Hello,

We supply packs and bottles to walkers and cyclists. They want to drink on the move while the bottle stays in the pack. We need a drinking tube that replaces the bottle's screw lid and brings the water to the mouth. We expect to sell 100,000 a year.

It must fit both kinds of bottle that our customers carry:
- PCO 1881 necks: thread 27.4 mm over the crest and 24.94 mm at the root, pitch 2.7 mm, one start, bore 21.74 mm.
- 30/25 water necks: thread 30.3 mm over the crest, three starts, lead 9 mm, bore 25 mm.

The bottles are 150 to 300 mm deep, and people want to drink them almost empty. We need at least 0.95 m from the bottle's neck to the mouth, and no more than 100 g dry.

With 10 kPa of suction, and the mouth 0.3 m above the water, an adult should get 0.4 L/min. The mouth end must open with the mouth alone and shut when let go. It also needs a separate shutoff, so that luggage pressing on it can't empty the bottle. A squeezed bottle can put the water at 0.2 bar, and nothing may drip. The mouth end must stay on a shoulder strap of webbing 1.0 to 1.3 mm thick. It must be kept clean, with nothing loose to lose.

For washing, the tube must come off the lid with one hand, without tools, at 20 N or less. Screwing the lid on must not twist the tube. A snag of 50 N on the tube must not pull it apart.

It carries still, cold drinks outdoors at 0 to 50 °C, and is washed by hand in warm water.

The maker is an injection-moulding shop that also presses silicone. Its moulds can't unscrew or collapse a core.

Regards

## Design

**Reaching the floor of any bottle**

The depth varies by 150 mm, so a fixed dip tube is wrong: cut for 300 mm, it doubles up in the short bottle. I let a plain pickup tube slide inside the hose, which stores whatever isn't needed. An O-ring at the bottle end of the hose grips it at any depth and stops air being drawn from above the water.

The pickup is LDPE, 5.5 mm outside, 4 mm inside and 400 mm long. Drawn out 320 mm, its end is still 8 mm beyond the O-ring and it reaches 348 mm below a wide neck's rim. It has no stop and pulls right out for washing; a 0.4 mm chamfer on each end leads it back through the ring.

The hose needs room for it. A 7 mm bore leaves 0.75 mm a side; a 6 mm bore would leave 0.25 mm, too little to slide round bends. At 9.5 mm outside and 991 mm long, the hose has 32 cm³ of TPU, or 37 g. An 11 mm hose would add 27 g and break the 100 g limit. I choose a polyether TPU, which stands warm washing. Silicone would stand boiling, which nobody asks for, and is soft enough to stretch off a barb more easily.

**Two necks, and threads that must strip**

Two complete caps would mean two plugs and two vents. One cap for the PCO 1881 neck, with an adapter that copies that neck on top and takes the 30/25 neck below, needs one more moulding and a gasket.

Both are PP, because the inner threads must be pulled off a solid core. A rib reaching 1.1 mm on to the narrow neck's thread would stretch the cap by 9% (27.5 mm bore over a 25.2 mm crest). I cut the grip to 0.65 mm in the cap and 0.75 mm in the adapter, which brings the stretch to 5 to 6% at the roof and 7% near the mouth, where the bores are wider. That is a shallow thread; if it jumps when tightened, the ribs must go deeper. Silicone gaskets 2 mm thick, squeezed 0.3 mm, seal both rims.

The bottle must breathe. Draw 0.1 L from a stiff bottle with 0.1 L of air in it and the pressure halves, a drop of 50 kPa against 10 kPa of suction. An open hole would leak when the bottle tips over, so a silicone umbrella lets air in and is pressed shut by water. It sits in a recess in the cap's 3 mm roof, clear of the gasket.

**Parting the tube from the lid**

A hose pushed straight on to the cap can't both hold 50 N and come off at 20 N. A threaded union twists the hose. I use a round plug on the cap and a socket on the hose, with a spring latch that drops into a groove all round the plug. The cap can then turn in the socket, against the drag of one O-ring.

The latch catches 0.9 mm. A push of 1.6 mm moves its edge 0.7 mm clear of the plug. The spring has 0.6 mm wire, a 4.4 mm mean coil and three active coils, so its rate is about 4.4 N/mm; compressed 2.8 mm at full travel, it takes about 12 N.

The pickup's O-ring lies in the socket, shut in by a snapped bush, so the pickup stays with the hose when the coupling parts. Socket and latch are acetal, for sliding and for springy hooks.

**Shutting the water off, twice**

For the mouth valve, a slit silicone dome is the simplest. But 0.2 bar pushes a slit open, and so does luggage. I put a sprung core inside a silicone sleeve, with its head pressing outward on a 7 mm seat. Pressure then helps to shut it: 0.02 MPa on 38 mm² adds 0.8 N to the spring's 1.5 N. Teeth squeeze the sleeve on to a cone of the core and wedge it back, from any side.

For the shutoff, a clamp on the hose would crease it. I make the elbow under the mouthpiece the valve's plug. Its hollow stem turns in a barrel at the hose's end, and after 90° a silicone pad covers the inlet. The way the mouthpiece points shows whether it is open.

The barrel is PP and the elbow acetal, an unlike pair that slides well. The elbow is kept by a bead in the barrel that must also strip off its core, so it catches only 0.2 mm a side. Under 50 N that is 50 / (π × 14.2 × 0.2), about 6 MPa, or 8 MPa when the tolerances leave only 0.14 mm. Somebody will force the stops: 32 N at the tip, 44 mm out, is 1.4 N·m.

**On the strap**

An acetal clip turns on the barrel's foot in 16 steps, and its two fingers, one of them toothed, pinch the webbing. A ring pushed straight on would have to stretch over the foot on both sides. Instead, a fixed hook goes 0.9 mm deep into the barrel's groove at a tilt, and a hook on spring arms snaps in opposite. A PP dust cap snaps over the mouthpiece, and a silicone tether ties it to the barrel.

**Making and assembling it**

At 100,000 a year the rigid pieces are injection moulded. Side slides form outer threads, grooves and barbs; bores are tapered. No core unscrews or collapses: inner beads strip at up to 5% stretch and the threads at 7%, which a trial mould must prove. Sleeve, umbrella, pad and tether are compression moulded. Gaskets are die-cut from sheet, the tubes are extruded and cut, and the springs are coiled from stainless wire. The O-rings are bought: 5.3, 7.5 and 10 mm bore, all with 1.5 mm cord.

Assembly starts at the socket: pickup O-ring, bush, latch spring, latch. The pickup is fed through, and the hose goes over it on to the barb. At the mouth end, the O-ring and greased pad go on the stem and the elbow snaps into the barrel. Then come clip, bite spring, core, sleeve, dust cap and tether, and the barb goes into the hose. The cap gets its umbrella, gasket and O-ring, latches on, and takes the adapter.

**Check against the brief**

- Reach, 0.95 m: met. It is 1,076 mm from a narrow neck's rim and 1,092 mm from a wide one's.
- Bottles 150 to 300 mm deep: met, 348 mm at the wide neck and 363 mm at the narrow. Drinking them almost empty is to be tested, as the pickup's square end may choke on the floor.
- Both necks: they fit, but the drafted bores leave only 0.12 mm of play on the diameter at the roof, growing toward the mouth. An oversize neck may bind there, and the shallow threads can be forced. To be tested.
- Mass, 100 g: met, about 90 g.
- Flow, 0.4 L/min: to be tested. The lift takes 2.9 kPa, and I estimate 1.7 kPa for the passages and 2.9 kPa for the vent. The remaining 2.5 kPa needs about 4.6 mm² at the seat. A full bite of 8 to 10 N in the sleeve's groove should open more; a light bite may not, and one outside the groove won't open it.
- Opening by mouth and shutting when let go: to be tested, with life under chewing.
- Separate shutoff: met for the travel, 90° between stops. Not shown against luggage: only friction keeps the elbow shut, so its turning torque must be measured, and a detent added if luggage can turn it. At 1.4 N·m the PP stop bears about 20 MPa, close to yield and above it at 50 °C, so it needs a larger face or a stronger plastic, and then a torque test.
- No drips at 0.2 bar: to be tested. O-rings are squeezed 20 to 24%, gaskets 15% and the pad 20%.
- Strap, 1.0 to 1.3 mm: the teeth leave 0.3 mm, so both thicknesses are pinched. Grip to be tested.
- Mouth end kept clean, nothing loose there: met by the tethered dust cap. The adapter is a loose piece while a narrow bottle is in use. That stays open: it needs a tether, which isn't in the model, or the buyer must say that it may be loose.
- Release with one hand at 20 N or less: no tool is needed, as the thumb presses while the fingers pull. The spring takes 12 N at the button; the friction of latch and O-ring comes on top and is to be tested. The lid turns in the socket without a stop, but the O-ring's drag may wind up a limp hose a little unless the socket is held: to be tested.
- Snag of 50 N: to be tested along the whole line, above all at the elbow's shallow snap, at the bite sleeve and at the barbs, where the ridge stretches the hose 29% but the shank only 14%. Missed for a sideways pull at the mouthpiece: its lever on the clip is nearly three times that of the hose inlet, and I expect the clip to hold only about 25 N. The fingers should let go of the strap first. Even so, before release the clip's spring hook must catch the barrel's foot deeper and over a wider arc, on stiffer arms, until it holds 50 N at the mouthpiece in a test; the clip will then be harder to snap on and to turn. The model still has the shallower, narrower hook on softer arms.
- Outdoors, 0 to 50 °C, warm hand wash: the materials suit it, in UV-stabilised, food-contact grades still to be named, grease included; the loaded snaps and stops are to be tested at 50 °C. The acetal will still fade over years of sun, and the hose must not go in a dishwasher.

design.py (build123d, millimetres) builds the pieces and their assembly, and ends with product, the parts list, where each made piece names the folder of its shop programs. Its other words: bodies: what moves as one, the first standing still; joins: how the copies of a body hold; joints: a tree, each at 0 in the pose drawn; after: joints that move first; holds_by: the pair that keeps a setting, or hand, or load; lifted: off the floor for this move; flexible: thin and springy; stops: copies that meet at the end of a range; springs: their two ends; order: each copy with the way it comes from, and how far; show: about six seconds of the product at work; set: formed after fitting; comes_out: pulls right out; tube: a soft hose that may be pinched shut; slings: cloth or cord fast to two bodies; bends: pressed aside as the other moves; in_place: wound, tied or threaded where it sits; yearly: how many are made in a year; spec: the ratings, loads, sizes and flows of such a product; turn: leaves its place by turning; lead: screwed in along its way; aside: pushed off its place meanwhile; tolerances: datums, sizes and fits that matter, by piece. Part 1 of 2:

FILE: design.py
"""Drinking tube for bottles: vented cap with adapter, quick coupling, hose, turning shutoff and bite valve."""
from math import radians, tan

from build123d import *


DRAFT = 0.6
PICKUP_RING, SMALL_RING, LARGE_RING, RING_CORD, RING_GROOVE_W = 5.3, 7.5, 10, 1.5, 2.1  # O-rings: bores, cord and groove

# Hose, its barbs, and the pickup that slides inside it
HOSE_D, HOSE_BORE = 9.5, 7
BARB_D, BARB_RIDGE_D, BARB_NOSE_D, BARB_CONE, BARB_GRIP = 8, 9, 7.6, 6, 0.3
BARB_TIP_D, BARB_LEAD, BARB_BORE = 6.8, 1, 5.8  # the tip starts inside the hose's bore
PICKUP_D, PICKUP_BORE, PICKUP_OUT, PICKUP_L = 5.5, 4, 17, 400
PICKUP_CHAMFER = 0.4  # leads either end through its O-ring

# Bottle neck PCO 1881: the cap's thread and the adapter's neck
NECK_CREST_D, NECK_ROOT_D, NECK_BORE, NECK_PITCH, NECK_TURN = 27.4, 24.94, 21.74, 2.7, 650
NECK_H, NECK_FOOT_H, NECK_THREAD_Z, NECK_THREAD_START = 12, 2, 19.4, 35
# Bottle neck 30/25: the adapter's inner thread
WIDE_CREST_D, WIDE_LEAD, WIDE_STARTS, WIDE_TURN, WIDE_THREAD_Z, WIDE_THREAD_START = 30.3, 9, 3, 220, 3, 15
THREAD_PLAY, THREAD_DRAFT = 0.12, 1  # the play at the roof, which the draft opens toward the mouth
THREAD_ROOT_W, THREAD_CREST_W, THREAD_LAG = 1.8, 0.9, 1.13  # the cap's rib lags, and bears under the neck's
NECK_GRIP, WIDE_GRIP = 0.65, 0.75

ADAPTER_D, ADAPTER_TOP_D, ADAPTER_H, ADAPTER_FLUTES, ADAPTER_FLUTE_DEPTH, ADAPTER_FLUTE_AT = 37, 36, 14.5, 4, 1.2, 10
CAP_D, CAP_TOP_D, CAP_H, CAP_FLUTES, CAP_FLUTE_DEPTH, CAP_FLUTE_AT = 33.5, 32, 14.5, 6, 0.6, 25
CAP_NOTCH_W, CAP_NOTCH_H = 5, 0.7
FLUTE_R, ADAPTER_CORNER, CAP_CORNER = 30, 1, 1.8
ADAPTER_ROOF, CAP_ROOF = 2, 3
GASKET_T, GASKET_SQUEEZE = 2, 0.3
CAP_GASKET_D, CAP_GASKET_BORE, WIDE_GASKET_D, WIDE_GASKET_BORE = 28, 20.5, 31, 23
VENT_X, VENT_D, VENT_SPREAD, VENT_SEAT_T, VENT_RECESS_D = 7.7, 1, 1.85, 1.4, 6.5
UMBRELLA_D, UMBRELLA_T, UMBRELLA_PRESS, UMBRELLA_STEM_D, UMBRELLA_BEAD_D, UMBRELLA_TAIL = 6, 0.55, 0.3, 1.6, 2.2, 3.8
CAP_Z = ADAPTER_H + NECK_H + GASKET_T - GASKET_SQUEEZE + CAP_ROOF - CAP_H

# Quick coupling; heights from the socket's face
SOCKET_GAP, SOCKET_L, SOCKET_D, SOCKET_BODY_L, SOCKET_SHOULDER = 4.5, 35.5, 14.4, 21.5, 2
HEAD_D, HEAD_H, SLOT_W, SLOT_Z, SLOT_H = 20.5, 7, 15.2, 1.8, 2.8
HOOD_W, HOOD_Y, HOOD_Z, HOOD_WALL, HOOD_FLOOR_Y = 20, 12.5, 3.5, 1.6, 2
WINDOW_X, WINDOW_Y, WINDOW_W, WINDOW_L = SLOT_W / 2 + 0.2, -2.6, 1.4, 3.4
PLUG_D, PLUG_L, PLUG_BORE, PLUG_FUNNEL_D, PLUG_FUNNEL_L = 12.6, 16.5, 6.3, 6.9, 1.2
PLUG_GROOVE_D, PLUG_STEP_Z, PLUG_STEP_L, PLUG_PLAY = 10.6, 5.8, 2.6, 0.15
NOSE_D, NOSE_TIP_D, NOSE_CONE, PLUG_RING_Z = 9.6, 8, 1.8, 11.5
GLAND_D, BUSH_SEAT_D, BUSH_LIP, BUSH_RAMP, BUSH_T = 7.9, 9.4, 0.2, 0.25, 1.5  # the seats of the pickup's O-ring and of the bush that shuts it in
BUSH_FLAT = 0.45  # sinks the gate's vestige clear of the seat
PLAY = 0.2
BUSH_D, BUSH_Z = BUSH_SEAT_D - 0.04, PLUG_L + PLAY
GLAND_Z = BUSH_Z + BUSH_T + RING_GROOVE_W / 2
LATCH_TRAVEL, LATCH_SLIT, HOOK, HOOK_L, BUTTON_Y, BUTTON_T = 1.6, 1.2, 0.7, 1.5, 12, 2
LATCH_EDGE, LATCH_LEAD, LATCH_LEAD_L = PLUG_GROOVE_D / 2 + 0.1, 1, 1.7  # the edge rests outside the plug's O-ring
LATCH_SPRING_D, LATCH_SPRING_WIRE, LATCH_SPRING_L, LATCH_SPRING_Y, LATCH_SPRING_Z = 5, 0.6, 5.6, 7.2, 8.1
SOCKET_Z = CAP_Z + CAP_H + SOCKET_GAP
PICKUP_PULL = PICKUP_L - PICKUP_OUT + 3  # then it is out of the adapter, for washing
CAP_PULL = PICKUP_OUT + SOCKET_Z + PLUG_L + 3  # then the cap is off the pickup

# Shutoff; z along the barrel from the top of the clip's collar, x along the mouthpiece
BARREL_D, BARREL_TOP_D, BARREL_H, BARREL_FLARE_Z, BARREL_FOOT = 15.6, 17, 19, 13, 5.5
INLET_Z, INLET_L, INLET_BOSS_D, INLET_BOSS_L = 8.4, 22, 10.5, 8.5
BARREL_BORE, BARREL_FLOOR_Z, PORT_D, INLET_BORE = 12, -3.7, 4.4, 4.6
DISH_R, DISH_H, DISH_CROWN, DISH_DEPTH = 3.5, 5.5, 0.5, 0.15  # its crown is cut back to a depth that strips off the core
STEM_BORE, STEM_RING_Z, STEM_FOOT_Z = 6, 14.3, -3.2
SNAP_D, SNAP_Z, SNAP_RAMP = 14.4, 17.6, 1.7
SNAP_CATCH, SNAP_PLAY = 0.2, 0.08  # as deep as strips off the core; where the rib brushes its groove it only adds friction
SHUT_TURN, LUG_AT, LUG_ARC, LUG_Z = 90, 25, 40, 3.2
PAD_W, PAD_H, PAD_T, PAD_RIM, PAD_ROUND, PAD_WEB, PAD_SEAT_R, PAD_GRIP = 7.9, 8.4, 1.65, 1.2, 0.5, 0.7, 4.8, 0.1
FLANGE_T, ELBOW_D, ELBOW_R, ELBOW_Z, ELBOW_BORE = 1.8, 10.5, 6, 28, 5.9
EYE_D, EYE_HOLE, EYE_T, EYE_X, EYE_Z, EYE_BLEND = 7.8, 2.2, 2, -4.2, 32, 2.5
SHOULDER_D, SHOULDER_X, CUFF_X = 15.5, 10, 12

# Bite valve; x from the barrel's axis
SPIGOT_D, SPIGOT_NECK_D, SPIGOT_END_X, SPIGOT_BEAD, SPIGOT_BEAD_X, SPIGOT_BEAD_L = 14, 12.8, 23, 0.8, 15.6, 3.9
CUFF_D, CUFF_END_D, SLEEVE_D, SLEEVE_BORE, SLEEVE_END_X = 19.3, 18.2, 16.6, 13.4, 44
CUFF_BORE, CUFF_GROOVE_D = 12, 18.4
BITE_X, BITE_GROOVE_R, BITE_GROOVE, BITE_RIB_D = 30.8, 2.5, 1, 11.2  # where the teeth lie, over the top of the core's cone
RIM_ROOM_D = 12.4  # the bore round the core's rim, which backs the groove's rear flank
SEAT_X, SEAT_D, SEAT_W, SEAT_SQUEEZE, BITE_LIFT = 38.8, 7, 0.8, 0.4, 2  # a raised lip that the head presses on
TIP_WALL_X, TIP_WALL_T, HEAD_ROOM_D = 40.2, 1.8, 14.2
HEAD_ROOM_X, HEAD_ROOM_R = 34, 3  # the bore is full only beyond the groove, so the teeth bear on a wall of 1.2 or more
CORE_RIM_D, CORE_RIM_Z, CORE_RIM, CORE_CONE, CORE_WAIST_D = 11.8, 3.6, 1.6, 2, 6.4  # the cone slopes 53 degrees, too steep for silicone to lock
CORE_D, CORE_FLANGE_T, CORE_HEAD_T, CORE_HEAD_EDGE = 12.4, 2, 2.8, 0.6
CORE_HEAD_R = 1.2  # the head's rear edge, over which a bite draws the sleeve
CORE_BORE, CORE_WINDOW_W, CORE_SLOT_W = 4.2, 3.2, 3.6
CATCH, CATCH_W, CATCH_L, CATCH_PLAY = 0.8, 2.8, 1.9, 0.4
BITE_SPRING_D, BITE_SPRING_WIRE, BITE_SPRING_L, BITE_SPRING_X = 7.6, 0.6, 8.5, 10.5
CORE_X = SPIGOT_END_X + BITE_LIFT
CORE_L = SEAT_X + SEAT_SQUEEZE - CORE_X
CORE_TAIL, CORE_NECK = BITE_SPRING_X + BITE_SPRING_L - CORE_X, CORE_L - CORE_HEAD_T

# Dust cap and tether
DUST_X, DUST_L, DUST_D, DUST_BORE, DUST_END_T, DUST_CORNER = 18, 30.5, 22.4, 20.2, 1.4, 4
DUST_RIDGE_D, DUST_BEADS_Z, DUST_RIBS, DUST_RIB_W, DUST_RIB_R = 24.6, (11.5, 22.5), 4, 0.9, 8.6
DUST_SNAP_D, DUST_SNAP_Z, DUST_SNAP_ARC = 18.6, 2.4, 22
DUST_EYE_D, DUST_EYE_OUT, DUST_ROLL, DUST_PULL = 11, 5, 36, 30
TETHER_T, TETHER_W, TETHER_RING_W, TETHER_X, TETHER_FLARE = 1.6, 2.4, 1.8, 22.6, 3
TETHER_ARCH = [(-9.2, 34), (-5.7, 46.5), (2, 54), (11.5, 55.3), (19.7, 50)]

# Strap clip; x along its fingers
COLLAR_D, COLLAR_H = 18.4, 7.2
DETENT_FLATS, DETENT_D, DETENT_Z, DETENT_W, DETENT_PRESS, CLIP_WINDOW_W = 16, 14.7, -1.7, 2.6, 0.3, 6.6
FOOT_GROOVE_D, FIXED_HOOK_ARC, CLIP_TILT = 13.8, 46, 28  # the clip is hooked on at this tilt, and rocked home
ARM_SPAN, ARM_SLIT, ARM_SLOT_W = 14.5, 1, 1.8
FINGER_T, FINGER_W, FINGER_L, FINGER_TIP, FINGER_FLARE = 1.5, 13, 25, 4, 1.6
CLIP_GAP, CLIP_PINCH, CLIP_BRIDGE_X = 1.6, 1, -6
TEETH_X, TOOTH_GAP, TOOTH_L, TOOTH_W = (9, 17, 25), 0.3, 2.6, 9
SPOON_T, SPOON_TIP_T, SPOON_L, SPOON_W, SPOON_WAIST, SPOON_WAIST_X = 2.6, 1.6, 34, 16, 13, 15
CLIP_TURN = -360 / DETENT_FLATS

BOTTLE_END = Pos(45.2, -168, 18.5) * Rot(Z=39.5) * Rot(Y=90) * Rot(Z=-52)
HOSE_BENDS = [(16, 127, 26, 225), (0, 21, 40, 180), (0, -9, 17.5, 260), (0, -1.5, 12, 135), (0, 1, 62.5, 190),
              (0, -2, 37, 150), (0, 11, 57, 200), (0, -15, 25.5, 160), (0, -37.5, 5, 270), (20, 27, 18, 25)]
HOSE_LAST, MOUTH_ROLL, PICKUP_BENDS = 14, -115.5, 3


def lean(height, angle=DRAFT):
    return height * tan(radians(angle))


def turned(outline, plane=Plane.XZ, mode=Mode.ADD, arc=360):
    """Revolves an outline of (diameter, height) about the plane's y axis."""
    with BuildSketch(plane) as section:
        with BuildLine():
            Polyline([(d / 2, z) for d, z in outline], close=True)
        make_face()
    revolve(section.sketch, Axis(plane.origin, plane.y_dir), arc, mode=mode)


def thread(root_d, crest_d, lead, turn, z, start):
    """One right-hand rib, rooted a little inside its wall, from the height z and the angle start."""
    sunk, shoulder = (root_d + 0.6, crest_d + 0.2) if root_d > crest_d else (root_d - 0.4, crest_d - 0.2)
    with BuildSketch(Plane.XZ) as section:
        with BuildLine():
            flanks = Polyline((shoulder / 2, -THREAD_CREST_W / 2), (sunk / 2, -THREAD_ROOT_W / 2),
                              (sunk / 2, THREAD_ROOT_W / 2), (shoulder / 2, THREAD_CREST_W / 2))
            ThreePointArc(flanks @ 1, (crest_d / 2, 0), flanks @ 0)
        make_face()
    add(Pos(Z=z) * Rot(Z=start) * Solid.sweep(section.sketch.face(), Edge.make_helix(lead, lead * turn / 360, root_d / 2), is_frenet=True))


def flutes(foot_d, top_d, height, count, depth, start):
    """Finger scallops, deepest at the top, that run out above the foot."""
    with PolarLocations(foot_d / 2 + FLUTE_R + 0.15, count, start):
        Cone(FLUTE_R, FLUTE_R + (foot_d - top_d) / 2 + depth, height, align=(Align.CENTER, Align.CENTER, Align.MIN), mode=Mode.SUBTRACT)


def barb(root, tip, more=0):
    """The outline of a hose barb from its root to its tip."""
    return [(BARB_D + more, root), (BARB_D + more, tip - BARB_CONE - 0.4), (BARB_RIDGE_D + more, tip - BARB_CONE - 0.3),
            (BARB_RIDGE_D + more, tip - BARB_CONE), (BARB_NOSE_D + more, tip - BARB_LEAD), (BARB_TIP_D + more, tip)]


def ring_groove(d, ring, z):
    root_d = ring + 0.1
    return [(d, z - RING_GROOVE_W / 2), (root_d, z - RING_GROOVE_W / 2 + 0.05), (root_d, z + RING_GROOVE_W / 2 - 0.05), (d, z + RING_GROOVE_W / 2)]


def d_shape(width, foot, plane):
    """The outline of the button and its hood: square below, round above."""
    with BuildSketch(plane) as outline:
        with BuildLine():
            Polyline((-width / 2, HOOD_Z), (-width / 2, foot), (width / 2, foot), (width / 2, HOOD_Z))
            ThreePointArc((width / 2, HOOD_Z), (0, HOOD_Z + width / 2), (-width / 2, HOOD_Z))
        make_face()
    return outline.sketch


def along_x(z):
    return Plane((0, 0, z), (0, 0, 1), (0, 1, 0))


def make_adapter():
    bore, under, top = WIDE_CREST_D + THREAD_PLAY, ADAPTER_H - ADAPTER_ROOF, ADAPTER_H + NECK_H
    with BuildPart() as adapter:
        turned([(0, 0), (ADAPTER_D, 0), (ADAPTER_TOP_D, ADAPTER_H), (0, ADAPTER_H)])
        fillet(adapter.edges().filter_by(GeomType.CIRCLE), ADAPTER_CORNER)
        flutes(ADAPTER_D, ADAPTER_TOP_D, ADAPTER_H + 1, ADAPTER_FLUTES, ADAPTER_FLUTE_DEPTH, ADAPTER_FLUTE_AT)
        turned([(0, ADAPTER_H), (NECK_CREST_D + 0.2, ADAPTER_H), (NECK_CREST_D + 0.1, ADAPTER_H + NECK_FOOT_H),
                (NECK_ROOT_D, ADAPTER_H + NECK_FOOT_H + 0.3), (NECK_ROOT_D, top - 0.3), (NECK_ROOT_D - 0.6, top), (0, top)])
        turned([(0, 0), (bore + 1.4, 0), (bore + 2 * lean(under, THREAD_DRAFT), 0.6), (bore, under),
                (NECK_BORE + 2 * lean(top - under), under), (NECK_BORE, top), (0, top)], mode=Mode.SUBTRACT)
        thread(NECK_ROOT_D, NECK_CREST_D, NECK_PITCH, NECK_TURN, NECK_THREAD_Z, NECK_THREAD_START)
        for start in range(WIDE_STARTS):
            thread(bore, WIDE_CREST_D - 2 * WIDE_GRIP, WIDE_LEAD, WIDE_TURN, WIDE_THREAD_Z, WIDE_THREAD_START + start * 360 / WIDE_STARTS)
    return adapter.part


def make_cap():
    bore, under, face = NECK_CREST_D + THREAD_PLAY, CAP_H - CAP_ROOF, CAP_H + SOCKET_GAP
    catch, tip = face + SLOT_Z, face + PLUG_L
    with BuildPart() as cap:
        turned([(0, 0), (CAP_D, 0), (CAP_TOP_D, CAP_H), (0, CAP_H)])
        fillet(cap.edges().filter_by(GeomType.CIRCLE).sort_by(Axis.Z)[-1], CAP_CORNER)
        flutes(CAP_D, CAP_TOP_D, CAP_H + 1, CAP_FLUTES, CAP_FLUTE_DEPTH, CAP_FLUTE_AT)
        # the plug: a groove for the latch, coned behind so that a tilted socket rides on; a step that cams the latch aside; a thin nose
        turned([(0, CAP_H), (PLUG_D + 0.5, CAP_H), (PLUG_D + 0.1, CAP_H + 0.3), (PLUG_D, face), (PLUG_D, catch - 0.1), (PLUG_GROOVE_D, catch + LATCH_LEAD_L - 0.1),
                (PLUG_GROOVE_D, catch + SLOT_H - 0.05), (PLUG_D, catch + SLOT_H), (PLUG_D, face + PLUG_STEP_Z), (NOSE_D, face + PLUG_STEP_Z + PLUG_STEP_L),
                *ring_groove(NOSE_D, SMALL_RING, face + PLUG_RING_Z), (NOSE_D, tip - NOSE_CONE), (NOSE_TIP_D, tip), (0, tip)])
        # the pickup passes loosely, and a funnel finds its end
        turned([(0, 0), (bore + 1.2, 0), (bore + 2 * lean(under, THREAD_DRAFT), 0.5), (bore, under), (PLUG_BORE, under),
                (PLUG_BORE - 2 * lean(tip - under), tip - PLUG_FUNNEL_L), (PLUG_FUNNEL_D, tip), (0, tip)], mode=Mode.SUBTRACT)
        thread(bore, NECK_CREST_D - 2 * NECK_GRIP, NECK_PITCH, NECK_TURN, NECK_THREAD_Z - THREAD_LAG - CAP_Z, NECK_THREAD_START)
        with PolarLocations(CAP_D / 2 - 1.5, CAP_FLUTES, CAP_FLUTE_AT + 180 / CAP_FLUTES):
            Box(5, CAP_NOTCH_W, 2 * CAP_NOTCH_H, mode=Mode.SUBTRACT)
        with BuildSketch(Plane.XY.offset(under)):  # a recess that keeps the umbrella clear of the gasket
            with Locations((VENT_X, 0)):
                Circle(VENT_RECESS_D / 2)
        extrude(amount=CAP_ROOF - VENT_SEAT_T, taper=THREAD_DRAFT, mode=Mode.SUBTRACT)
        with BuildSketch(Plane.XY.offset(CAP_H)):  # holes for its stem and for the air
            with Locations((VENT_X, 0)):
                Circle(UMBRELLA_STEM_D / 2)
                with GridLocations(0, 2 * VENT_SPREAD, 1, 2):
                    Circle(VENT_D / 2)
        extrude(amount=-VENT_SEAT_T, mode=Mode.SUBTRACT)
    return cap.part


def make_gasket(d, bore):
    with BuildPart() as gasket:
        with BuildSketch():
            Circle(d / 2)
            Circle(bore / 2, mode=Mode.SUBTRACT)
        extrude(amount=GASKET_T)
    return gasket.part


def make_cap_gasket():
    return make_gasket(CAP_GASKET_D, CAP_GASKET_BORE)


def make_adapter_gasket():
    return make_gasket(WIDE_GASKET_D, WIDE_GASKET_BORE)


def make_air_valve():
    """An umbrella of 40 Shore A, drawn free: its rim presses on its seat, at z = 0, and lifts at about 2 kPa. It is pulled in by its tail."""
    with BuildPart() as valve:
        turned([(0, -2 * UMBRELLA_T), (UMBRELLA_STEM_D, -2 * UMBRELLA_T), (UMBRELLA_D, UMBRELLA_PRESS - UMBRELLA_T), (UMBRELLA_D, UMBRELLA_PRESS),
                (UMBRELLA_D - 0.6, UMBRELLA_PRESS), (UMBRELLA_STEM_D, -UMBRELLA_T), (UMBRELLA_STEM_D, VENT_SEAT_T), (UMBRELLA_BEAD_D, VENT_SEAT_T),
                (UMBRELLA_BEAD_D, VENT_SEAT_T + 0.4), (UMBRELLA_STEM_D - 0.4, VENT_SEAT_T + 1.2),
                (UMBRELLA_STEM_D - 0.6, VENT_SEAT_T + UMBRELLA_TAIL), (0, VENT_SEAT_T + UMBRELLA_TAIL)])
    return valve.part


def bush_rim(d, z=0):
    """The outline of the bush's rim and of its seat, with a ramp at each end."""
    return [(d - 2 * BUSH_LIP, z), (d, z + BUSH_RAMP), (d, z + BUSH_T - BUSH_RAMP), (d - 2 * BUSH_LIP, z + BUSH_T)]


def socket_hollow():
    """Beyond the plug's tip the pickup's O-ring lies behind a bush, which snaps past a lip, so the pickup stays with the hose when the coupling is parted"""
    mouth, bore, step = PLUG_D + 2 * PLUG_PLAY, NOSE_D + 2 * PLUG_PLAY, PLUG_STEP_Z + PLAY
    lip, low, high = BUSH_SEAT_D - 2 * BUSH_LIP, GLAND_Z - RING_GROOVE_W / 2, GLAND_Z + RING_GROOVE_W / 2
    with BuildPart() as hollow:
        turned([(0, 0), (mouth + 1, 0), (mouth + 0.04, 0.7), (mouth - 0.08, step), (bore + 0.07, step + PLUG_STEP_L), (bore - 0.07, PLUG_L - NOSE_CONE + 0.4),
                (lip, BUSH_Z - 0.5), *bush_rim(BUSH_SEAT_D, BUSH_Z), (GLAND_D + 0.4, low), (GLAND_D, low + 0.3),
                (GLAND_D, high - 0.4), (GLAND_D - 0.5, high), (BARB_BORE + 0.35, high + 0.05), (BARB_BORE, SOCKET_L), (0, SOCKET_L)])
        with BuildSketch():  # windows for the latch's hooks
            with Locations((WINDOW_X, WINDOW_Y), (-WINDOW_X, WINDOW_Y)):
                Rectangle(WINDOW_W, WINDOW_L)
        extrude(amount=SLOT_Z + SLOT_H - 0.1, taper=DRAFT)
    return hollow.part

def make_socket():
    with BuildPart() as socket:
        turned([(0, 0), (HEAD_D - 1, 0), (HEAD_D, 0.5), (HEAD_D, HEAD_H - 0.8), (HEAD_D - 1.4, HEAD_H - 0.1), (0, HEAD_H + 0.1)])
        extrude(d_shape(HOOD_W, 0, Plane.XZ), -HOOD_Y, taper=DRAFT)
        extrude(d_shape(HOOD_W - 2 * HOOD_WALL, SLOT_Z - 0.3, Plane.XZ.offset(-HOOD_Y)), HOOD_Y - HOOD_FLOOR_Y, taper=DRAFT, mode=Mode.SUBTRACT)
        turned([(0, SLOT_Z + 1), (SOCKET_D, SLOT_Z + 1), (SOCKET_D, SOCKET_BODY_L - SOCKET_SHOULDER),
                (HOSE_D + 1, SOCKET_BODY_L - 0.1), *barb(SOCKET_BODY_L, SOCKET_L), (0, SOCKET_L)])
        with BuildSketch(Plane.XZ.offset(-HOOD_FLOOR_Y)):  # the spring's boss, which also stops the button
            with Locations((0, LATCH_SPRING_Z + 0.2)):
                Rectangle(LATCH_SPRING_D + 3, LATCH_SPRING_D + 3.6)
        extrude(amount=HOOD_FLOOR_Y - BUTTON_Y + LATCH_TRAVEL, taper=DRAFT)
        with BuildSketch(Plane.XZ.offset(-LATCH_SPRING_Y)):
            with Locations((0, LATCH_SPRING_Z)):
                Circle(LATCH_SPRING_D / 2 + PLAY)
        extrude(amount=-LATCH_SPRING_L, taper=-DRAFT, mode=Mode.SUBTRACT)
        with BuildSketch(Plane.XZ):
            with Locations((0, SLOT_Z + SLOT_H / 2)):
                Rectangle(SLOT_W, SLOT_H)
        extrude(amount=HOOD_Y, both=True, taper=-DRAFT, mode=Mode.SUBTRACT)
        add(socket_hollow(), mode=Mode.SUBTRACT)
    return socket.part


def make_bush():
    """The gland's outer wall: square, close round the pickup, and alike both ways up"""
    with BuildPart() as bush:
        turned([(BARB_BORE, 0), *bush_rim(BUSH_D), (BARB_BORE, BUSH_T)])
        split(bisect_by=Plane.YZ.offset(BUSH_D / 2 - BUSH_FLAT), keep=Keep.BOTTOM)
    return bush.part


def latch_lead_in():
    """The slope under the latch's crescent, on which the plug comes in"""
    with BuildPart() as slope:
        with BuildSketch(Plane.XY.offset(SLOT_Z + PLAY + LATCH_LEAD_L)):
            with Locations((0, -LATCH_EDGE)):
                Circle(PLUG_D / 2 + PLUG_PLAY - 0.05, align=(Align.CENTER, Align.MIN))
        slant = Vector(0, -LATCH_LEAD, -LATCH_LEAD_L)
        extrude(amount=slant.length, dir=slant)
    return slope.part


def make_latch():
    """A split plate whose crescent lies in the plug's groove; it is drawn at its height in the socket."""
    foot, half, hole, hook_y = SLOT_Z + PLAY, SLOT_W / 2 - PLUG_PLAY, PLUG_D + 2 * PLUG_PLAY, WINDOW_Y + WINDOW_L / 2 - 0.05
    with BuildPart() as latch:
        with BuildSketch(Plane.YZ.offset(-HOOD_W / 2)):
            with Locations((BUTTON_Y + BUTTON_T / 2, foot)):
                Trapezoid(BUTTON_T, HOOD_W / 2, 90 - DRAFT, align=(Align.CENTER, Align.MIN))
        extrude(amount=HOOD_W)
        extrude(d_shape(HOOD_W - 2 * HOOD_WALL - 3 * PLAY, foot, Plane.XZ), -HOOD_W, mode=Mode.INTERSECT)
        with BuildSketch(Plane.XZ.offset(-LATCH_SPRING_Y - LATCH_SPRING_L)):  # the spring's seat
            with Locations((0, LATCH_SPRING_Z + HOOD_Z)):
                SlotCenterToCenter(2 * HOOD_Z, LATCH_SPRING_D + 2 * PLAY, rotation=90)
        extrude(amount=BUTTON_T, mode=Mode.SUBTRACT)
        with BuildSketch(Plane.XY.offset(foot)):
            Circle(HEAD_D / 2 - 0.3)
            Rectangle(2 * half, HEAD_D, mode=Mode.INTERSECT)
            Rectangle(2 * half, BUTTON_Y + 1, align=(Align.CENTER, Align.MIN))
            Polygon((-half, hook_y - HOOK_L), (half, hook_y - HOOK_L), (half + HOOK, hook_y - 0.3), (half + HOOK, hook_y),
                    (-half - HOOK, hook_y), (-half - HOOK, hook_y - 0.3), align=None)
            with Locations((0, -LATCH_EDGE)):
                SlotOverall(LATCH_EDGE + BUTTON_Y - 2, hole, rotation=90, align=(Align.MIN, Align.CENTER), mode=Mode.SUBTRACT)
            Rectangle(LATCH_SLIT, HEAD_D, align=(Align.CENTER, Align.MAX), mode=Mode.SUBTRACT)
        extrude(amount=SLOT_H - 2 * PLAY)
        add(latch_lead_in(), mode=Mode.SUBTRACT)
    return latch.part


def barrel_bore(z):
    return BARREL_BORE + 2 * lean(z - BARREL_FLOOR_Z)


def stop_sector(arc, top, bore=0):
    """A wedge that rises from the barrel's floor: the stop lug, or the room that it runs in."""
    with BuildPart() as sector:
        with BuildSketch(Plane.XY.offset(BARREL_FLOOR_Z)):
            Polygon((0, 0), *(Vector(BARREL_D, 0).rotate(Axis.Z, LUG_AT + share * arc) for share in (0, 0.5, 1)), align=None)
            if bore:
                Circle(bore / 2, mode=Mode.SUBTRACT)
        extrude(amount=top - BARREL_FLOOR_Z, taper=DRAFT)
    return sector.part


def barrel_hollow():
    """A bead in the mouth snaps over the stem's rib, and a lug on the floor stops the stem, open and shut"""
    step, groove, bead = SNAP_Z - SNAP_RAMP - 2 * PLAY, SNAP_D + SNAP_PLAY, SNAP_D - 2 * SNAP_CATCH
    with BuildPart() as hollow:
        dish = Plane.XZ.shift_origin((DISH_R - DISH_CROWN - barrel_bore(INLET_Z) / 2, 0, INLET_Z))
        with BuildSketch(dish):  # a shallow dish sinks the inlet's edge below the path of the pad
            Ellipse(DISH_R, DISH_H)
            split(bisect_by=Plane.YZ)
        revolve(axis=Axis(dish.origin, (0, 0, 1)))
        turned([(0, 0), *((barrel_bore(z) + 2 * DISH_DEPTH, z) for z in (0, step)), (0, step)], mode=Mode.INTERSECT)
        turned([(0, BARREL_FLOOR_Z), (BARREL_BORE, BARREL_FLOOR_Z), (barrel_bore(step), step), (groove, SNAP_Z - 0.5), (groove, SNAP_Z + 0.05),
                (bead, SNAP_Z + 0.3), (bead, SNAP_Z + 0.6), (groove + PLAY, BARREL_H), (0, BARREL_H)])
        add(stop_sector(LUG_ARC, LUG_Z, STEM_BORE + 1), mode=Mode.SUBTRACT)
    return hollow.part


def make_barrel():
    inlet, low, high = along_x(INLET_Z).rotated((0, 0, 180)), DETENT_Z - DETENT_W / 2, DETENT_Z + DETENT_W / 2
    with BuildPart() as barrel:
        turned([(0, -BARREL_FOOT), (BARREL_D - 1.6, 0.15 - BARREL_FOOT), (BARREL_D, 1.8 - BARREL_FOOT), (BARREL_D, low),
                (FOOT_GROOVE_D, low + 0.05), (FOOT_GROOVE_D, high - 0.05), (BARREL_D, high),
                (BARREL_D + 0.4, BARREL_FLARE_Z), (BARREL_TOP_D, BARREL_H - 0.3), (BARREL_TOP_D - 0.4, BARREL_H), (0, BARREL_H)])
        with BuildSketch(Plane.XY.offset(DETENT_Z)):  # flats in the groove's upper half, on which the clip's spring hook clicks
            RegularPolygon(DETENT_D / 2, DETENT_FLATS, major_radius=False, rotation=180 / DETENT_FLATS)
        extrude(amount=DETENT_W / 2 + PLAY)
        turned([(0, 0), (INLET_BOSS_D, 0), (INLET_BOSS_D, INLET_BOSS_L - 0.1), *barb(INLET_BOSS_L, INLET_L), (0, INLET_L)], inlet)
        add(barrel_hollow(), mode=Mode.SUBTRACT)
        turned([(0, 0), (PORT_D - 0.4, 0), (INLET_BORE, INLET_L), (0, INLET_L)], inlet, Mode.SUBTRACT)
    return barrel.part


def saddle(seat_r, t, rim=0):
    """The pad's outline, less a rim, curved round the stem's -y side."""
    with BuildPart() as piece:
        Cylinder(seat_r + t, 2 * PAD_H)
        Cylinder(seat_r, 2 * PAD_H, mode=Mode.SUBTRACT)
        with BuildSketch(Plane.XZ):
            SlotOverall(PAD_H - 2 * rim, PAD_W - 2 * rim, rotation=90)
        extrude(amount=BARREL_D, mode=Mode.INTERSECT)
    return piece.part


def make_pad():
    """Greased, and pressed into its pocket. The quarter turn lays its rounded rim round the inlet; the hollow middle is the rubber's room to bulge."""
    with BuildPart() as pad:
        add(saddle(PAD_SEAT_R, PAD_T))
        add(saddle(PAD_SEAT_R + PAD_WEB, PAD_T, PAD_RIM), mode=Mode.SUBTRACT)
        fillet(pad.faces().filter_by(lambda face: face.radius and face.radius > PAD_SEAT_R + PAD_WEB + PLAY).edges(), PAD_ROUND)
    return pad.part


def elbow_bores():
    """The stem's bore and the spigot's, bevelled where they meet in the bend; the step seats the bite spring."""
    bevel = Plane((0, 0, ELBOW_Z), z_dir=(1, 0, -1)).offset(-0.3)
    with BuildPart() as stem:
        turned([(0, STEM_FOOT_Z), (STEM_BORE + 0.7, STEM_FOOT_Z), (STEM_BORE, ELBOW_Z + 2), (0, ELBOW_Z + 2)])
        split(bisect_by=bevel)
    with BuildPart() as spigot:
        turned([(0, 0), (ELBOW_BORE - 0.3, 0), (ELBOW_BORE, BITE_SPRING_X), (BITE_SPRING_D + 0.6, BITE_SPRING_X),
                (BITE_SPRING_D + 0.85, SPIGOT_END_X), (0, SPIGOT_END_X)], along_x(ELBOW_Z))
        split(bisect_by=bevel)
    return stem.part, spigot.part


def spigot_bead(neck_d, d):
    """The outline of the bead that holds the sleeve: square behind, a ramp in front."""
    crest = d + 2 * SPIGOT_BEAD
    return [(neck_d, SPIGOT_BEAD_X), (crest, SPIGOT_BEAD_X + 0.1), (crest, SPIGOT_BEAD_X + 0.7), (d, SPIGOT_BEAD_X + SPIGOT_BEAD_L)]


def make_elbow():
    low, high, top = barrel_bore(STEM_FOOT_Z) - PLAY, barrel_bore(STEM_RING_Z) - PLAY, BARREL_H + FLANGE_T
    with BuildPart() as elbow:
        turned([(0, STEM_FOOT_Z), (low - 0.8, STEM_FOOT_Z), (low, STEM_FOOT_Z + 0.6), *ring_groove(high, LARGE_RING, STEM_RING_Z),
                (high, SNAP_Z - SNAP_RAMP - 0.2), (SNAP_D, SNAP_Z - 0.3), (SNAP_D, SNAP_Z), (high, SNAP_Z + 0.05), (high, BARREL_H + 0.05),
                (BARREL_TOP_D - 0.6, BARREL_H + 0.1), (BARREL_TOP_D, BARREL_H + 0.4), (BARREL_TOP_D, top - 0.5), (BARREL_TOP_D - 1, top - 0.1), (0, top + 0.1)])
        with BuildLine(Plane.XZ):
            FilletPolyline((0, BARREL_H), (0, ELBOW_Z), (CUFF_X, ELBOW_Z), radius=ELBOW_R)
        with BuildSketch(Plane.XY.offset(BARREL_H)):
            Circle(ELBOW_D / 2)
        sweep()
        turned([(0, SHOULDER_X - 0.2), (SHOULDER_D - 1.4, SHOULDER_X), (SHOULDER_D, SHOULDER_X + 0.8), (SHOULDER_D, CUFF_X - 0.05), (SPIGOT_NECK_D, CUFF_X),
                *spigot_bead(SPIGOT_NECK_D, SPIGOT_D), (SPIGOT_D, SPIGOT_END_X - 1), (SPIGOT_D - 1.2, SPIGOT_END_X), (0, SPIGOT_END_X)], along_x(ELBOW_Z))
        with BuildSketch(Plane.XZ) as eye:  # the eyelet, blended into the bend
            with Locations((ELBOW_R, ELBOW_Z - ELBOW_R)):
                Circle(ELBOW_R + ELBOW_D / 2 - 0.3)
                Rectangle(2 * ELBOW_D, 2 * ELBOW_D, align=(Align.MAX, Align.MIN), mode=Mode.INTERSECT)
            with Locations((EYE_X, EYE_Z)):
                SlotCenterPoint((EYE_D / 4, -EYE_D / 4), (0, 0), EYE_D)
                fillet(eye.vertices().sort_by_distance((EYE_X + EYE_D / 2, EYE_Z - EYE_D / 2))[:2], EYE_BLEND)
                Circle(EYE_HOLE / 2, mode=Mode.SUBTRACT)
            with Locations((ELBOW_R, ELBOW_Z - ELBOW_R)):
                Circle(ELBOW_R, mode=Mode.SUBTRACT)
        extrude(amount=EYE_T / 2, both=True)
        with BuildSketch(Plane.XZ):  # windows for the core's catches, which the sleeve covers
            with Locations((CORE_X + CORE_TAIL - BITE_LIFT, ELBOW_Z)):
                Rectangle(BITE_LIFT + CATCH_L + CATCH_PLAY, CATCH_W + PLAY / 2, align=(Align.MIN, Align.CENTER))
        extrude(amount=SPIGOT_D, both=True, taper=-DRAFT, mode=Mode.SUBTRACT)
        add(elbow_bores(), mode=Mode.SUBTRACT)
        turned([(0, 0), (PORT_D - 0.2, 0), (PORT_D + 0.1, BARREL_D / 2), (0, BARREL_D / 2)], along_x(INLET_Z).rotated((0, 0, 180)), Mode.SUBTRACT)
        add(Pos(Z=INLET_Z) * saddle(PAD_SEAT_R, 2 * PAD_T, PAD_GRIP), mode=Mode.SUBTRACT)
        add(stop_sector(LUG_ARC + SHUT_TURN, LUG_Z + 2 * PLAY), mode=Mode.SUBTRACT)
    return elbow.part


def make_sleeve():
    """50 Shore A; its z runs along the mouthpiece, from the barrel's axis. A groove leads the teeth to a rib inside, which lies at the core's cone;
    beyond it the bore widens, so that water passes round the core's head."""
    rib_x, snap = CORE_X + CORE_RIM_Z + CORE_RIM + 0.3, DUST_X + DUST_SNAP_Z
    with BuildPart() as sleeve:
        turned([(CUFF_BORE, CUFF_X), (CUFF_END_D - 0.8, CUFF_X), (CUFF_END_D, CUFF_X + 0.5), (CUFF_D, CUFF_X + 2.5), (CUFF_D, DUST_X + 0.3),
                (CUFF_GROOVE_D, DUST_X + 1), (CUFF_GROOVE_D, snap - 0.3), (CUFF_D, snap + 0.2),
                (CUFF_D, SPIGOT_END_X), (CUFF_D - 0.8, SPIGOT_END_X + 1), (SLEEVE_D + 0.6, SPIGOT_END_X + 1), (SLEEVE_D, SPIGOT_END_X + 2.5),
                (SLEEVE_D, SEAT_X), (SLEEVE_D - 0.4, TIP_WALL_X + 0.3), (SLEEVE_D - 1.8, SLEEVE_END_X - 0.8), (SLEEVE_BORE, SLEEVE_END_X),
                (SLEEVE_BORE - 2, SLEEVE_END_X), (SLEEVE_BORE - 2.6, TIP_WALL_X + TIP_WALL_T), (SEAT_D, TIP_WALL_X + TIP_WALL_T),
                (SEAT_D, SEAT_X), (SEAT_D + 2 * SEAT_W, SEAT_X), (SEAT_D + 4 * SEAT_W, TIP_WALL_X), (HEAD_ROOM_D - 1, TIP_WALL_X), (HEAD_ROOM_D, SEAT_X),
                (HEAD_ROOM_D, HEAD_ROOM_X), (BITE_RIB_D, BITE_X + 0.4), (BITE_RIB_D, rib_x), (RIM_ROOM_D, rib_x - 0.5),
                (RIM_ROOM_D, rib_x - 1.2), (SLEEVE_BORE, rib_x - 2.1), *reversed(spigot_bead(CUFF_BORE, SLEEVE_BORE))])
        fillet(sleeve.edges().filter_by(GeomType.CIRCLE).sort_by_distance((HEAD_ROOM_D / 2, 0, HEAD_ROOM_X))[0], HEAD_ROOM_R)
        with Locations((0, 0, BITE_X)):
            Torus(SLEEVE_D / 2 - BITE_GROOVE + BITE_GROOVE_R, BITE_GROOVE_R, mode=Mode.SUBTRACT)
    return sleeve.part


def core_hollow():
    with BuildPart() as hollow:
        turned([(0, CORE_TAIL), (CORE_BORE + 1.4, CORE_TAIL), (CORE_BORE + 1, CORE_RIM_Z), (CORE_BORE + 0.15, CORE_RIM_Z + CORE_RIM),
                (CORE_BORE, CORE_NECK + 0.8), (0, CORE_NECK + 0.8)])
    return hollow.part


def make_bite_core():
    """A hollow spool: flange, cone, waist and a broad head. Teeth press the sleeve on the cone and wedge the head back off the seat; water leaves by the windows."""
    tail, cone = BITE_SPRING_D + 2 * PLAY, CORE_RIM_Z + CORE_RIM
    with BuildPart() as core:
        turned([(0, CORE_TAIL), (tail - 0.4, CORE_TAIL), (tail, CORE_TAIL + 0.4), (tail, -0.05), (CORE_D, 0.02), (CORE_D, CORE_FLANGE_T),
                (tail, CORE_FLANGE_T + 0.1), (tail, CORE_RIM_Z - 0.1), (CORE_RIM_D, CORE_RIM_Z), (CORE_RIM_D, cone), (CORE_WAIST_D, cone + CORE_CONE),
                (CORE_WAIST_D, CORE_NECK - 0.1), (CORE_D, CORE_NECK),
                (CORE_D, CORE_L - CORE_HEAD_EDGE), (CORE_D - 2 * CORE_HEAD_EDGE, CORE_L), (0, CORE_L)])
        fillet(core.edges().filter_by(GeomType.CIRCLE).sort_by_distance((CORE_D / 2, 0, CORE_NECK))[0], CORE_HEAD_R)
        with BuildSketch(Plane.XZ):  # two catches keep core and spring in the elbow, should the sleeve be torn off
            Polygon((0, CORE_TAIL), (tail / 2 - 0.4, CORE_TAIL), (tail / 2 + CATCH, CORE_TAIL + CATCH_L - 0.3),
                    (tail / 2 + CATCH, CORE_TAIL + CATCH_L), (0, CORE_TAIL + CATCH_L), align=None)
            mirror(about=Plane.YZ)
        extrude(amount=CATCH_W / 2, both=True)
        add(core_hollow(), mode=Mode.SUBTRACT)
        with BuildSketch(Plane.XZ):  # the windows, and a slot that makes two spring legs of the tail
            with Locations((0, CORE_NECK - 0.2)):
                RectangleRounded(CORE_WINDOW_W, CORE_NECK - cone - CORE_CONE - 0.3, 0.6, align=(Align.CENTER, Align.MAX))
            with Locations((0, CORE_RIM_Z - 0.3)):
                RectangleRounded(CORE_SLOT_W, CORE_L, 1, align=(Align.CENTER, Align.MAX))
        extrude(amount=CORE_D, both=True, taper=-DRAFT, mode=Mode.SUBTRACT)
    return core.part


def dust_hollow():
    deep, stop = DUST_L - DUST_END_T, SPIGOT_END_X + 1 - DUST_X
    with BuildPart() as hollow:
        turned([(0, 0), (DUST_BORE + 0.5, 0), (DUST_BORE, 1), (DUST_BORE - 2 * lean(deep), deep), (0, deep)])
        fillet(hollow.edges().filter_by(GeomType.CIRCLE).sort_by(Axis.Z)[-1], DUST_CORNER - DUST_END_T)
        with BuildSketch(Plane.XY.offset(stop)):  # ribs whose ends stop it on the cuff
            with PolarLocations(DUST_RIB_R, DUST_RIBS, 180 / DUST_RIBS):
                Rectangle(DUST_D / 2 - DUST_RIB_R, DUST_RIB_W, align=(Align.MIN, Align.CENTER))
        extrude(amount=DUST_L, taper=-DRAFT, mode=Mode.SUBTRACT)
        for rib in range(DUST_RIBS):  # between them, lands with a bead that snaps into the cuff's groove and lets air pass
            turned([(DUST_D, 0), (DUST_BORE + 0.6, 0), (DUST_SNAP_D, DUST_SNAP_Z - 0.7), (DUST_SNAP_D, DUST_SNAP_Z), (CUFF_D + PLAY, DUST_SNAP_Z + 0.5),
                    (CUFF_D + PLAY - 2 * lean(deep), deep), (DUST_D, deep)],
                   Plane.XZ.rotated((0, 0, rib * 360 / DUST_RIBS - DUST_SNAP_ARC / 2)), Mode.SUBTRACT, DUST_SNAP_ARC)
    return hollow.part


def make_dust_cap():
    ring = TETHER_X - DUST_X
    with BuildPart() as cap:
        turned([(0, 0), (DUST_D - 0.4, 0), (DUST_RIDGE_D - 1, ring - TETHER_T / 2 - 0.5), (DUST_RIDGE_D - 1, ring - TETHER_T / 2 - 0.1),
                (DUST_D, ring - TETHER_T / 2), (DUST_D, ring + TETHER_T / 2), (DUST_RIDGE_D, ring + TETHER_T / 2 + 0.1),
                (DUST_RIDGE_D, ring + TETHER_T), (DUST_D, ring + 2 * TETHER_T), (DUST_D, DUST_L - 0.3), (0, DUST_L)])
        fillet(cap.edges().filter_by(GeomType.CIRCLE).sort_by(Axis.Z)[-1], DUST_CORNER)
        with Locations([(0, 0, z) for z in DUST_BEADS_Z]):
            Torus(DUST_D / 2 - 0.3, 0.5)
        with BuildSketch(Plane.XZ):
            with Locations((0, DUST_L + DUST_EYE_OUT - DUST_EYE_D / 2)):
                Circle(DUST_EYE_D / 2)
            with Locations((0, DUST_L + EYE_HOLE / 2 + 0.6)):
                Circle(EYE_HOLE / 2, mode=Mode.SUBTRACT)
        extrude(amount=EYE_T / 2, both=True)
        add(dust_hollow(), mode=Mode.SUBTRACT)
    return cap.part

def make_tether():
    rings = [(-INLET_BOSS_L - TETHER_T / 2, INLET_Z, BARB_D), (TETHER_X, ELBOW_Z, DUST_D)]
    with BuildPart() as tether:
        with BuildLine(Plane.XZ):
            start, end = [(x, z + d / 2 + TETHER_RING_W / 2) for x, z, d in rings]
            Spline(start, *TETHER_ARCH, end, tangents=((0, 1), (0, -1)))
        with BuildSketch(Plane.XY.offset(start[1])):
            with Locations((start[0], 0)):
                RectangleRounded(TETHER_T - 0.1, TETHER_W, 0.5)
        sweep()
        for x, z, d in rings:
            with BuildSketch(along_x(z)):
                with Locations((d / 2 - 0.15, x)):
                    RectangleRounded(TETHER_RING_W + 0.15, TETHER_T, 0.5, align=(Align.MIN, Align.CENTER))
            revolve(axis=Axis((0, 0, z), (1, 0, 0)))
        with BuildSketch(Plane.YZ.offset(TETHER_X)):  # the strap flares into the large ring
            with Locations((0, end[1] - 0.7)):
                Trapezoid(TETHER_W + TETHER_FLARE, TETHER_FLARE + 0.4, 62, align=(Align.CENTER, Align.MIN))
        extrude(amount=TETHER_T / 2 - 0.2, both=True)
    return tether.part


def collar_hollow():
    """A fixed hook reaches to the root of the barrel's groove, deeper than the bore lets the barrel shift; across from it, one on spring arms presses on the flats"""
    floor, under, hook = FINGER_T - COLLAR_H, DETENT_Z - DETENT_W / 2 + 0.1, DETENT_D / 2 - DETENT_PRESS
    with BuildPart() as hollow:
        turned([(0, floor), (BARREL_D - 0.8, floor), (BARREL_D + PLAY, floor + 0.6), (BARREL_D + 0.55, 0), (0, 0)])
        turned([(FOOT_GROOVE_D, floor), (COLLAR_D, floor), (COLLAR_D, under + 2.1), (FOOT_GROOVE_D, under + 0.6)],
               Plane.YZ.rotated((0, 0, 180 - FIXED_HOOK_ARC / 2)), Mode.SUBTRACT, FIXED_HOOK_ARC)
        with BuildSketch(Plane.YZ):
            Polygon((hook, floor), (hook + 1.2, floor), (hook + 1.2, -0.05), (hook, DETENT_Z + 0.7), align=None)
        extrude(amount=CLIP_WINDOW_W / 2 - 0.1, both=True, mode=Mode.SUBTRACT)
    return hollow.part


def clip_windows():
    """The room under each hook, open through the floor and the outer finger"""
    with BuildPart() as windows:
        with BuildSketch(Plane.XY.offset(DETENT_Z - DETENT_W / 2 + 0.1)):
            Circle(BARREL_D / 2 + 0.3)
            Rectangle(CLIP_WINDOW_W, COLLAR_D, mode=Mode.INTERSECT)
            Rectangle(COLLAR_D, BARREL_D - 3, mode=Mode.SUBTRACT)
        extrude(amount=-COLLAR_H - CLIP_GAP - SPOON_T, taper=-DRAFT)
    return windows.part


def make_clip():
    floor, spoon = FINGER_T - COLLAR_H, -COLLAR_H - CLIP_GAP
    pinch, back = spoon + CLIP_PINCH, -COLLAR_D / 2
    with BuildPart() as clip:
        with BuildSketch(Plane.XZ):  # the outer finger, and the bridge that springs
            with BuildLine():
                Polyline((back - 1, floor), (back - 1, spoon - 0.3), (back + 1.3, spoon - SPOON_T), (-back, spoon - SPOON_T), (SPOON_L + 1, spoon - SPOON_TIP_T),
                         (SPOON_L + 1, spoon), (CLIP_BRIDGE_X + 0.5, spoon), (CLIP_BRIDGE_X, spoon + 0.5), (CLIP_BRIDGE_X, -COLLAR_H - 0.5),
                         (CLIP_BRIDGE_X + 0.5, -COLLAR_H), (0, -COLLAR_H), (0, floor), close=True)
            make_face()
        extrude(amount=COLLAR_D / 2 + 1, both=True, taper=DRAFT)
        with BuildSketch():
            with BuildLine():
                Spline((0, -back), (SPOON_WAIST_X, SPOON_WAIST / 2), (SPOON_L - SPOON_W / 2 - 1, SPOON_W / 2), tangents=((1, 0), (1, 0)))
                EllipticalCenterArc((SPOON_L - SPOON_W / 2 - 1, 0), SPOON_W / 2 + 1, SPOON_W / 2, 0, arc_size=90)
                CenterArc((0, 0), -back, 90, 90)
                mirror(about=Plane.XZ)
            make_face()
        extrude(amount=spoon - 2 * SPOON_T, mode=Mode.INTERSECT)
        with BuildSketch(Plane.XZ):  # the inner finger with its flared tip
            with BuildLine():
                Polyline((0, -COLLAR_H), (-back, -COLLAR_H), (FINGER_L, pinch), (FINGER_L + FINGER_TIP, pinch + FINGER_FLARE),
                         (FINGER_L + FINGER_TIP - 0.5, pinch + FINGER_FLARE + FINGER_T - 0.2),
                         (FINGER_L - 0.3, pinch + FINGER_T), (2 - back, floor), (-back, floor + 1), (0, floor + 1), close=True)
            make_face()
        extrude(amount=FINGER_W / 2, both=True, taper=DRAFT)
        with BuildSketch(Plane.XZ):  # teeth that pinch the strap, with their ramps toward the mouth
            for x in TEETH_X:
                crest = -COLLAR_H + (pinch + COLLAR_H) * (x + back) / (FINGER_L + back) - TOOTH_GAP
                Polygon((x - 0.8, spoon - 0.2), (x + TOOTH_L, spoon - 0.2), (x, crest), (x - 0.5, crest), align=None)
        extrude(amount=TOOTH_W / 2, both=True)
        turned([(0, -COLLAR_H - 0.05), (COLLAR_D + 0.1, -COLLAR_H + 0.15), (COLLAR_D + 0.1, -0.4), (COLLAR_D - 0.7, 0), (0, 0)])
        add(collar_hollow(), mode=Mode.SUBTRACT)
        add(clip_windows(), mode=Mode.SUBTRACT)
        with BuildSketch(Plane.XZ):  # a T-slot frees two spring arms in the collar's far side
            with Locations((0, floor + ARM_SLIT)):
                SlotOverall(ARM_SPAN, ARM_SLOT_W)
                Rectangle(ARM_SLIT, COLLAR_H, align=(Align.CENTER, Align.MIN))
        extrude(amount=-COLLAR_D, taper=-DRAFT, mode=Mode.SUBTRACT)
    return clip.part


def make_spring(d, wire, length):
    with BuildPart() as spring:
        turned([(d - 2 * wire, 0), (d, 0), (d, length), (d - 2 * wire, length)])
    return spring.part


def make_latch_spring():
    return make_spring(LATCH_SPRING_D, LATCH_SPRING_WIRE, LATCH_SPRING_L)


def make_bite_spring():
    return make_spring(BITE_SPRING_D, BITE_SPRING_WIRE, BITE_SPRING_L)


def make_o_ring(bore):
    with BuildPart() as ring:
        Torus((bore + RING_CORD) / 2, RING_CORD / 2)
    return ring.part


def after_bend(place, angle, radius):
    return place * Pos(X=radius) * Rot(Y=angle) * Pos(X=-radius)


def tube_way(bends, last=0):
    """The middle line of a tube that starts along z, and the place where it ends."""
    place, edges = Location(), []
    for straight, turn, angle, radius in [*bends, (last, 0, 0, 0)]:
        start, place = place, place * Pos(Z=straight) * Rot(Z=turn)
        if straight:
            edges.append(Edge.make_line(start.position, place.position))
        if angle:
            edges.append(Edge.make_three_point_arc(*(after_bend(place, share * angle, radius).position for share in (0, 0.5, 1))))
        place = after_bend(place, angle, radius)
    return Wire(edges), place


def pickup_way():
    """The pickup's bends and its straight tail: it runs straight through the coupling, and then follows the hose's first bends."""
    (straight, *first), lead_in = HOSE_BENDS[0], PICKUP_OUT + SOCKET_Z + SOCKET_BODY_L
    bends = [(lead_in + straight, *first), *HOSE_BENDS[1:PICKUP_BENDS]]
    return bends, PICKUP_L - tube_way(bends)[0].length


def make_tube(d, bore, line):
    with BuildPart() as tube:
        with BuildSketch(Plane.XY.offset((line @ 0).Z)):
            Circle(d / 2)
            Circle(bore / 2, mode=Mode.SUBTRACT)
        sweep(path=line)
    return tube.part


HOSE_LINE, HOSE_END = tube_way(HOSE_BENDS, HOSE_LAST)


def make_hose():
    swell, run = HOSE_D - HOSE_BORE - 0.7, 1.5
    ends = [(Plane.XZ, SOCKET_L - SOCKET_BODY_L), (Plane(HOSE_END * Rot(X=-90)), INLET_L - INLET_BOSS_L - TETHER_T)]
    with BuildPart() as hose:
        add(make_tube(HOSE_D, HOSE_BORE, HOSE_LINE.trim((ends[0][1] + run) / HOSE_LINE.length, 1 - (ends[1][1] + run) / HOSE_LINE.length)))
        for plane, tip in ends:
            outside = [(HOSE_D, tip + run), (HOSE_D + 0.1, tip - BARB_LEAD), (BARB_RIDGE_D + swell - 0.2, tip - BARB_CONE),
                       (BARB_D + swell, tip - BARB_CONE - 1.5), (BARB_D + swell, 0)]
            turned([*barb(0, tip, -2 * BARB_GRIP)[:-2], (HOSE_BORE + 0.1, tip - BARB_LEAD), (HOSE_BORE, tip + run), *outside], plane)
    return hose.part


def make_pickup():
    with BuildPart() as pickup:
        add(make_tube(PICKUP_D, PICKUP_BORE, tube_way(*pickup_way())[0]))
        chamfer([end.outer_wire().edge() for end in pickup.faces().filter_by(GeomType.PLANE)], PICKUP_CHAMFER)
    return pickup.part


SOCKET = BOTTLE_END * Pos(Z=SOCKET_Z)
HOSE = SOCKET * Pos(Z=SOCKET_BODY_L)
MOUTH_END = HOSE * HOSE_END * Rot(Z=MOUTH_ROLL) * Rot(Y=-90) * Pos(INLET_BOSS_L + TETHER_T, 0, -INLET_Z)
CLIP = MOUTH_END * Rot(Z=CLIP_TURN)
MOUTHPIECE = MOUTH_END * Pos(Z=ELBOW_Z) * Rot(Y=90)


def at(place, x=0, y=0, z=0):
    return list((place * Pos(x, y, z)).position)


def way(place, x=0, y=0, z=0):
    return list(Vector(at(place, x, y, z)) - place.position)
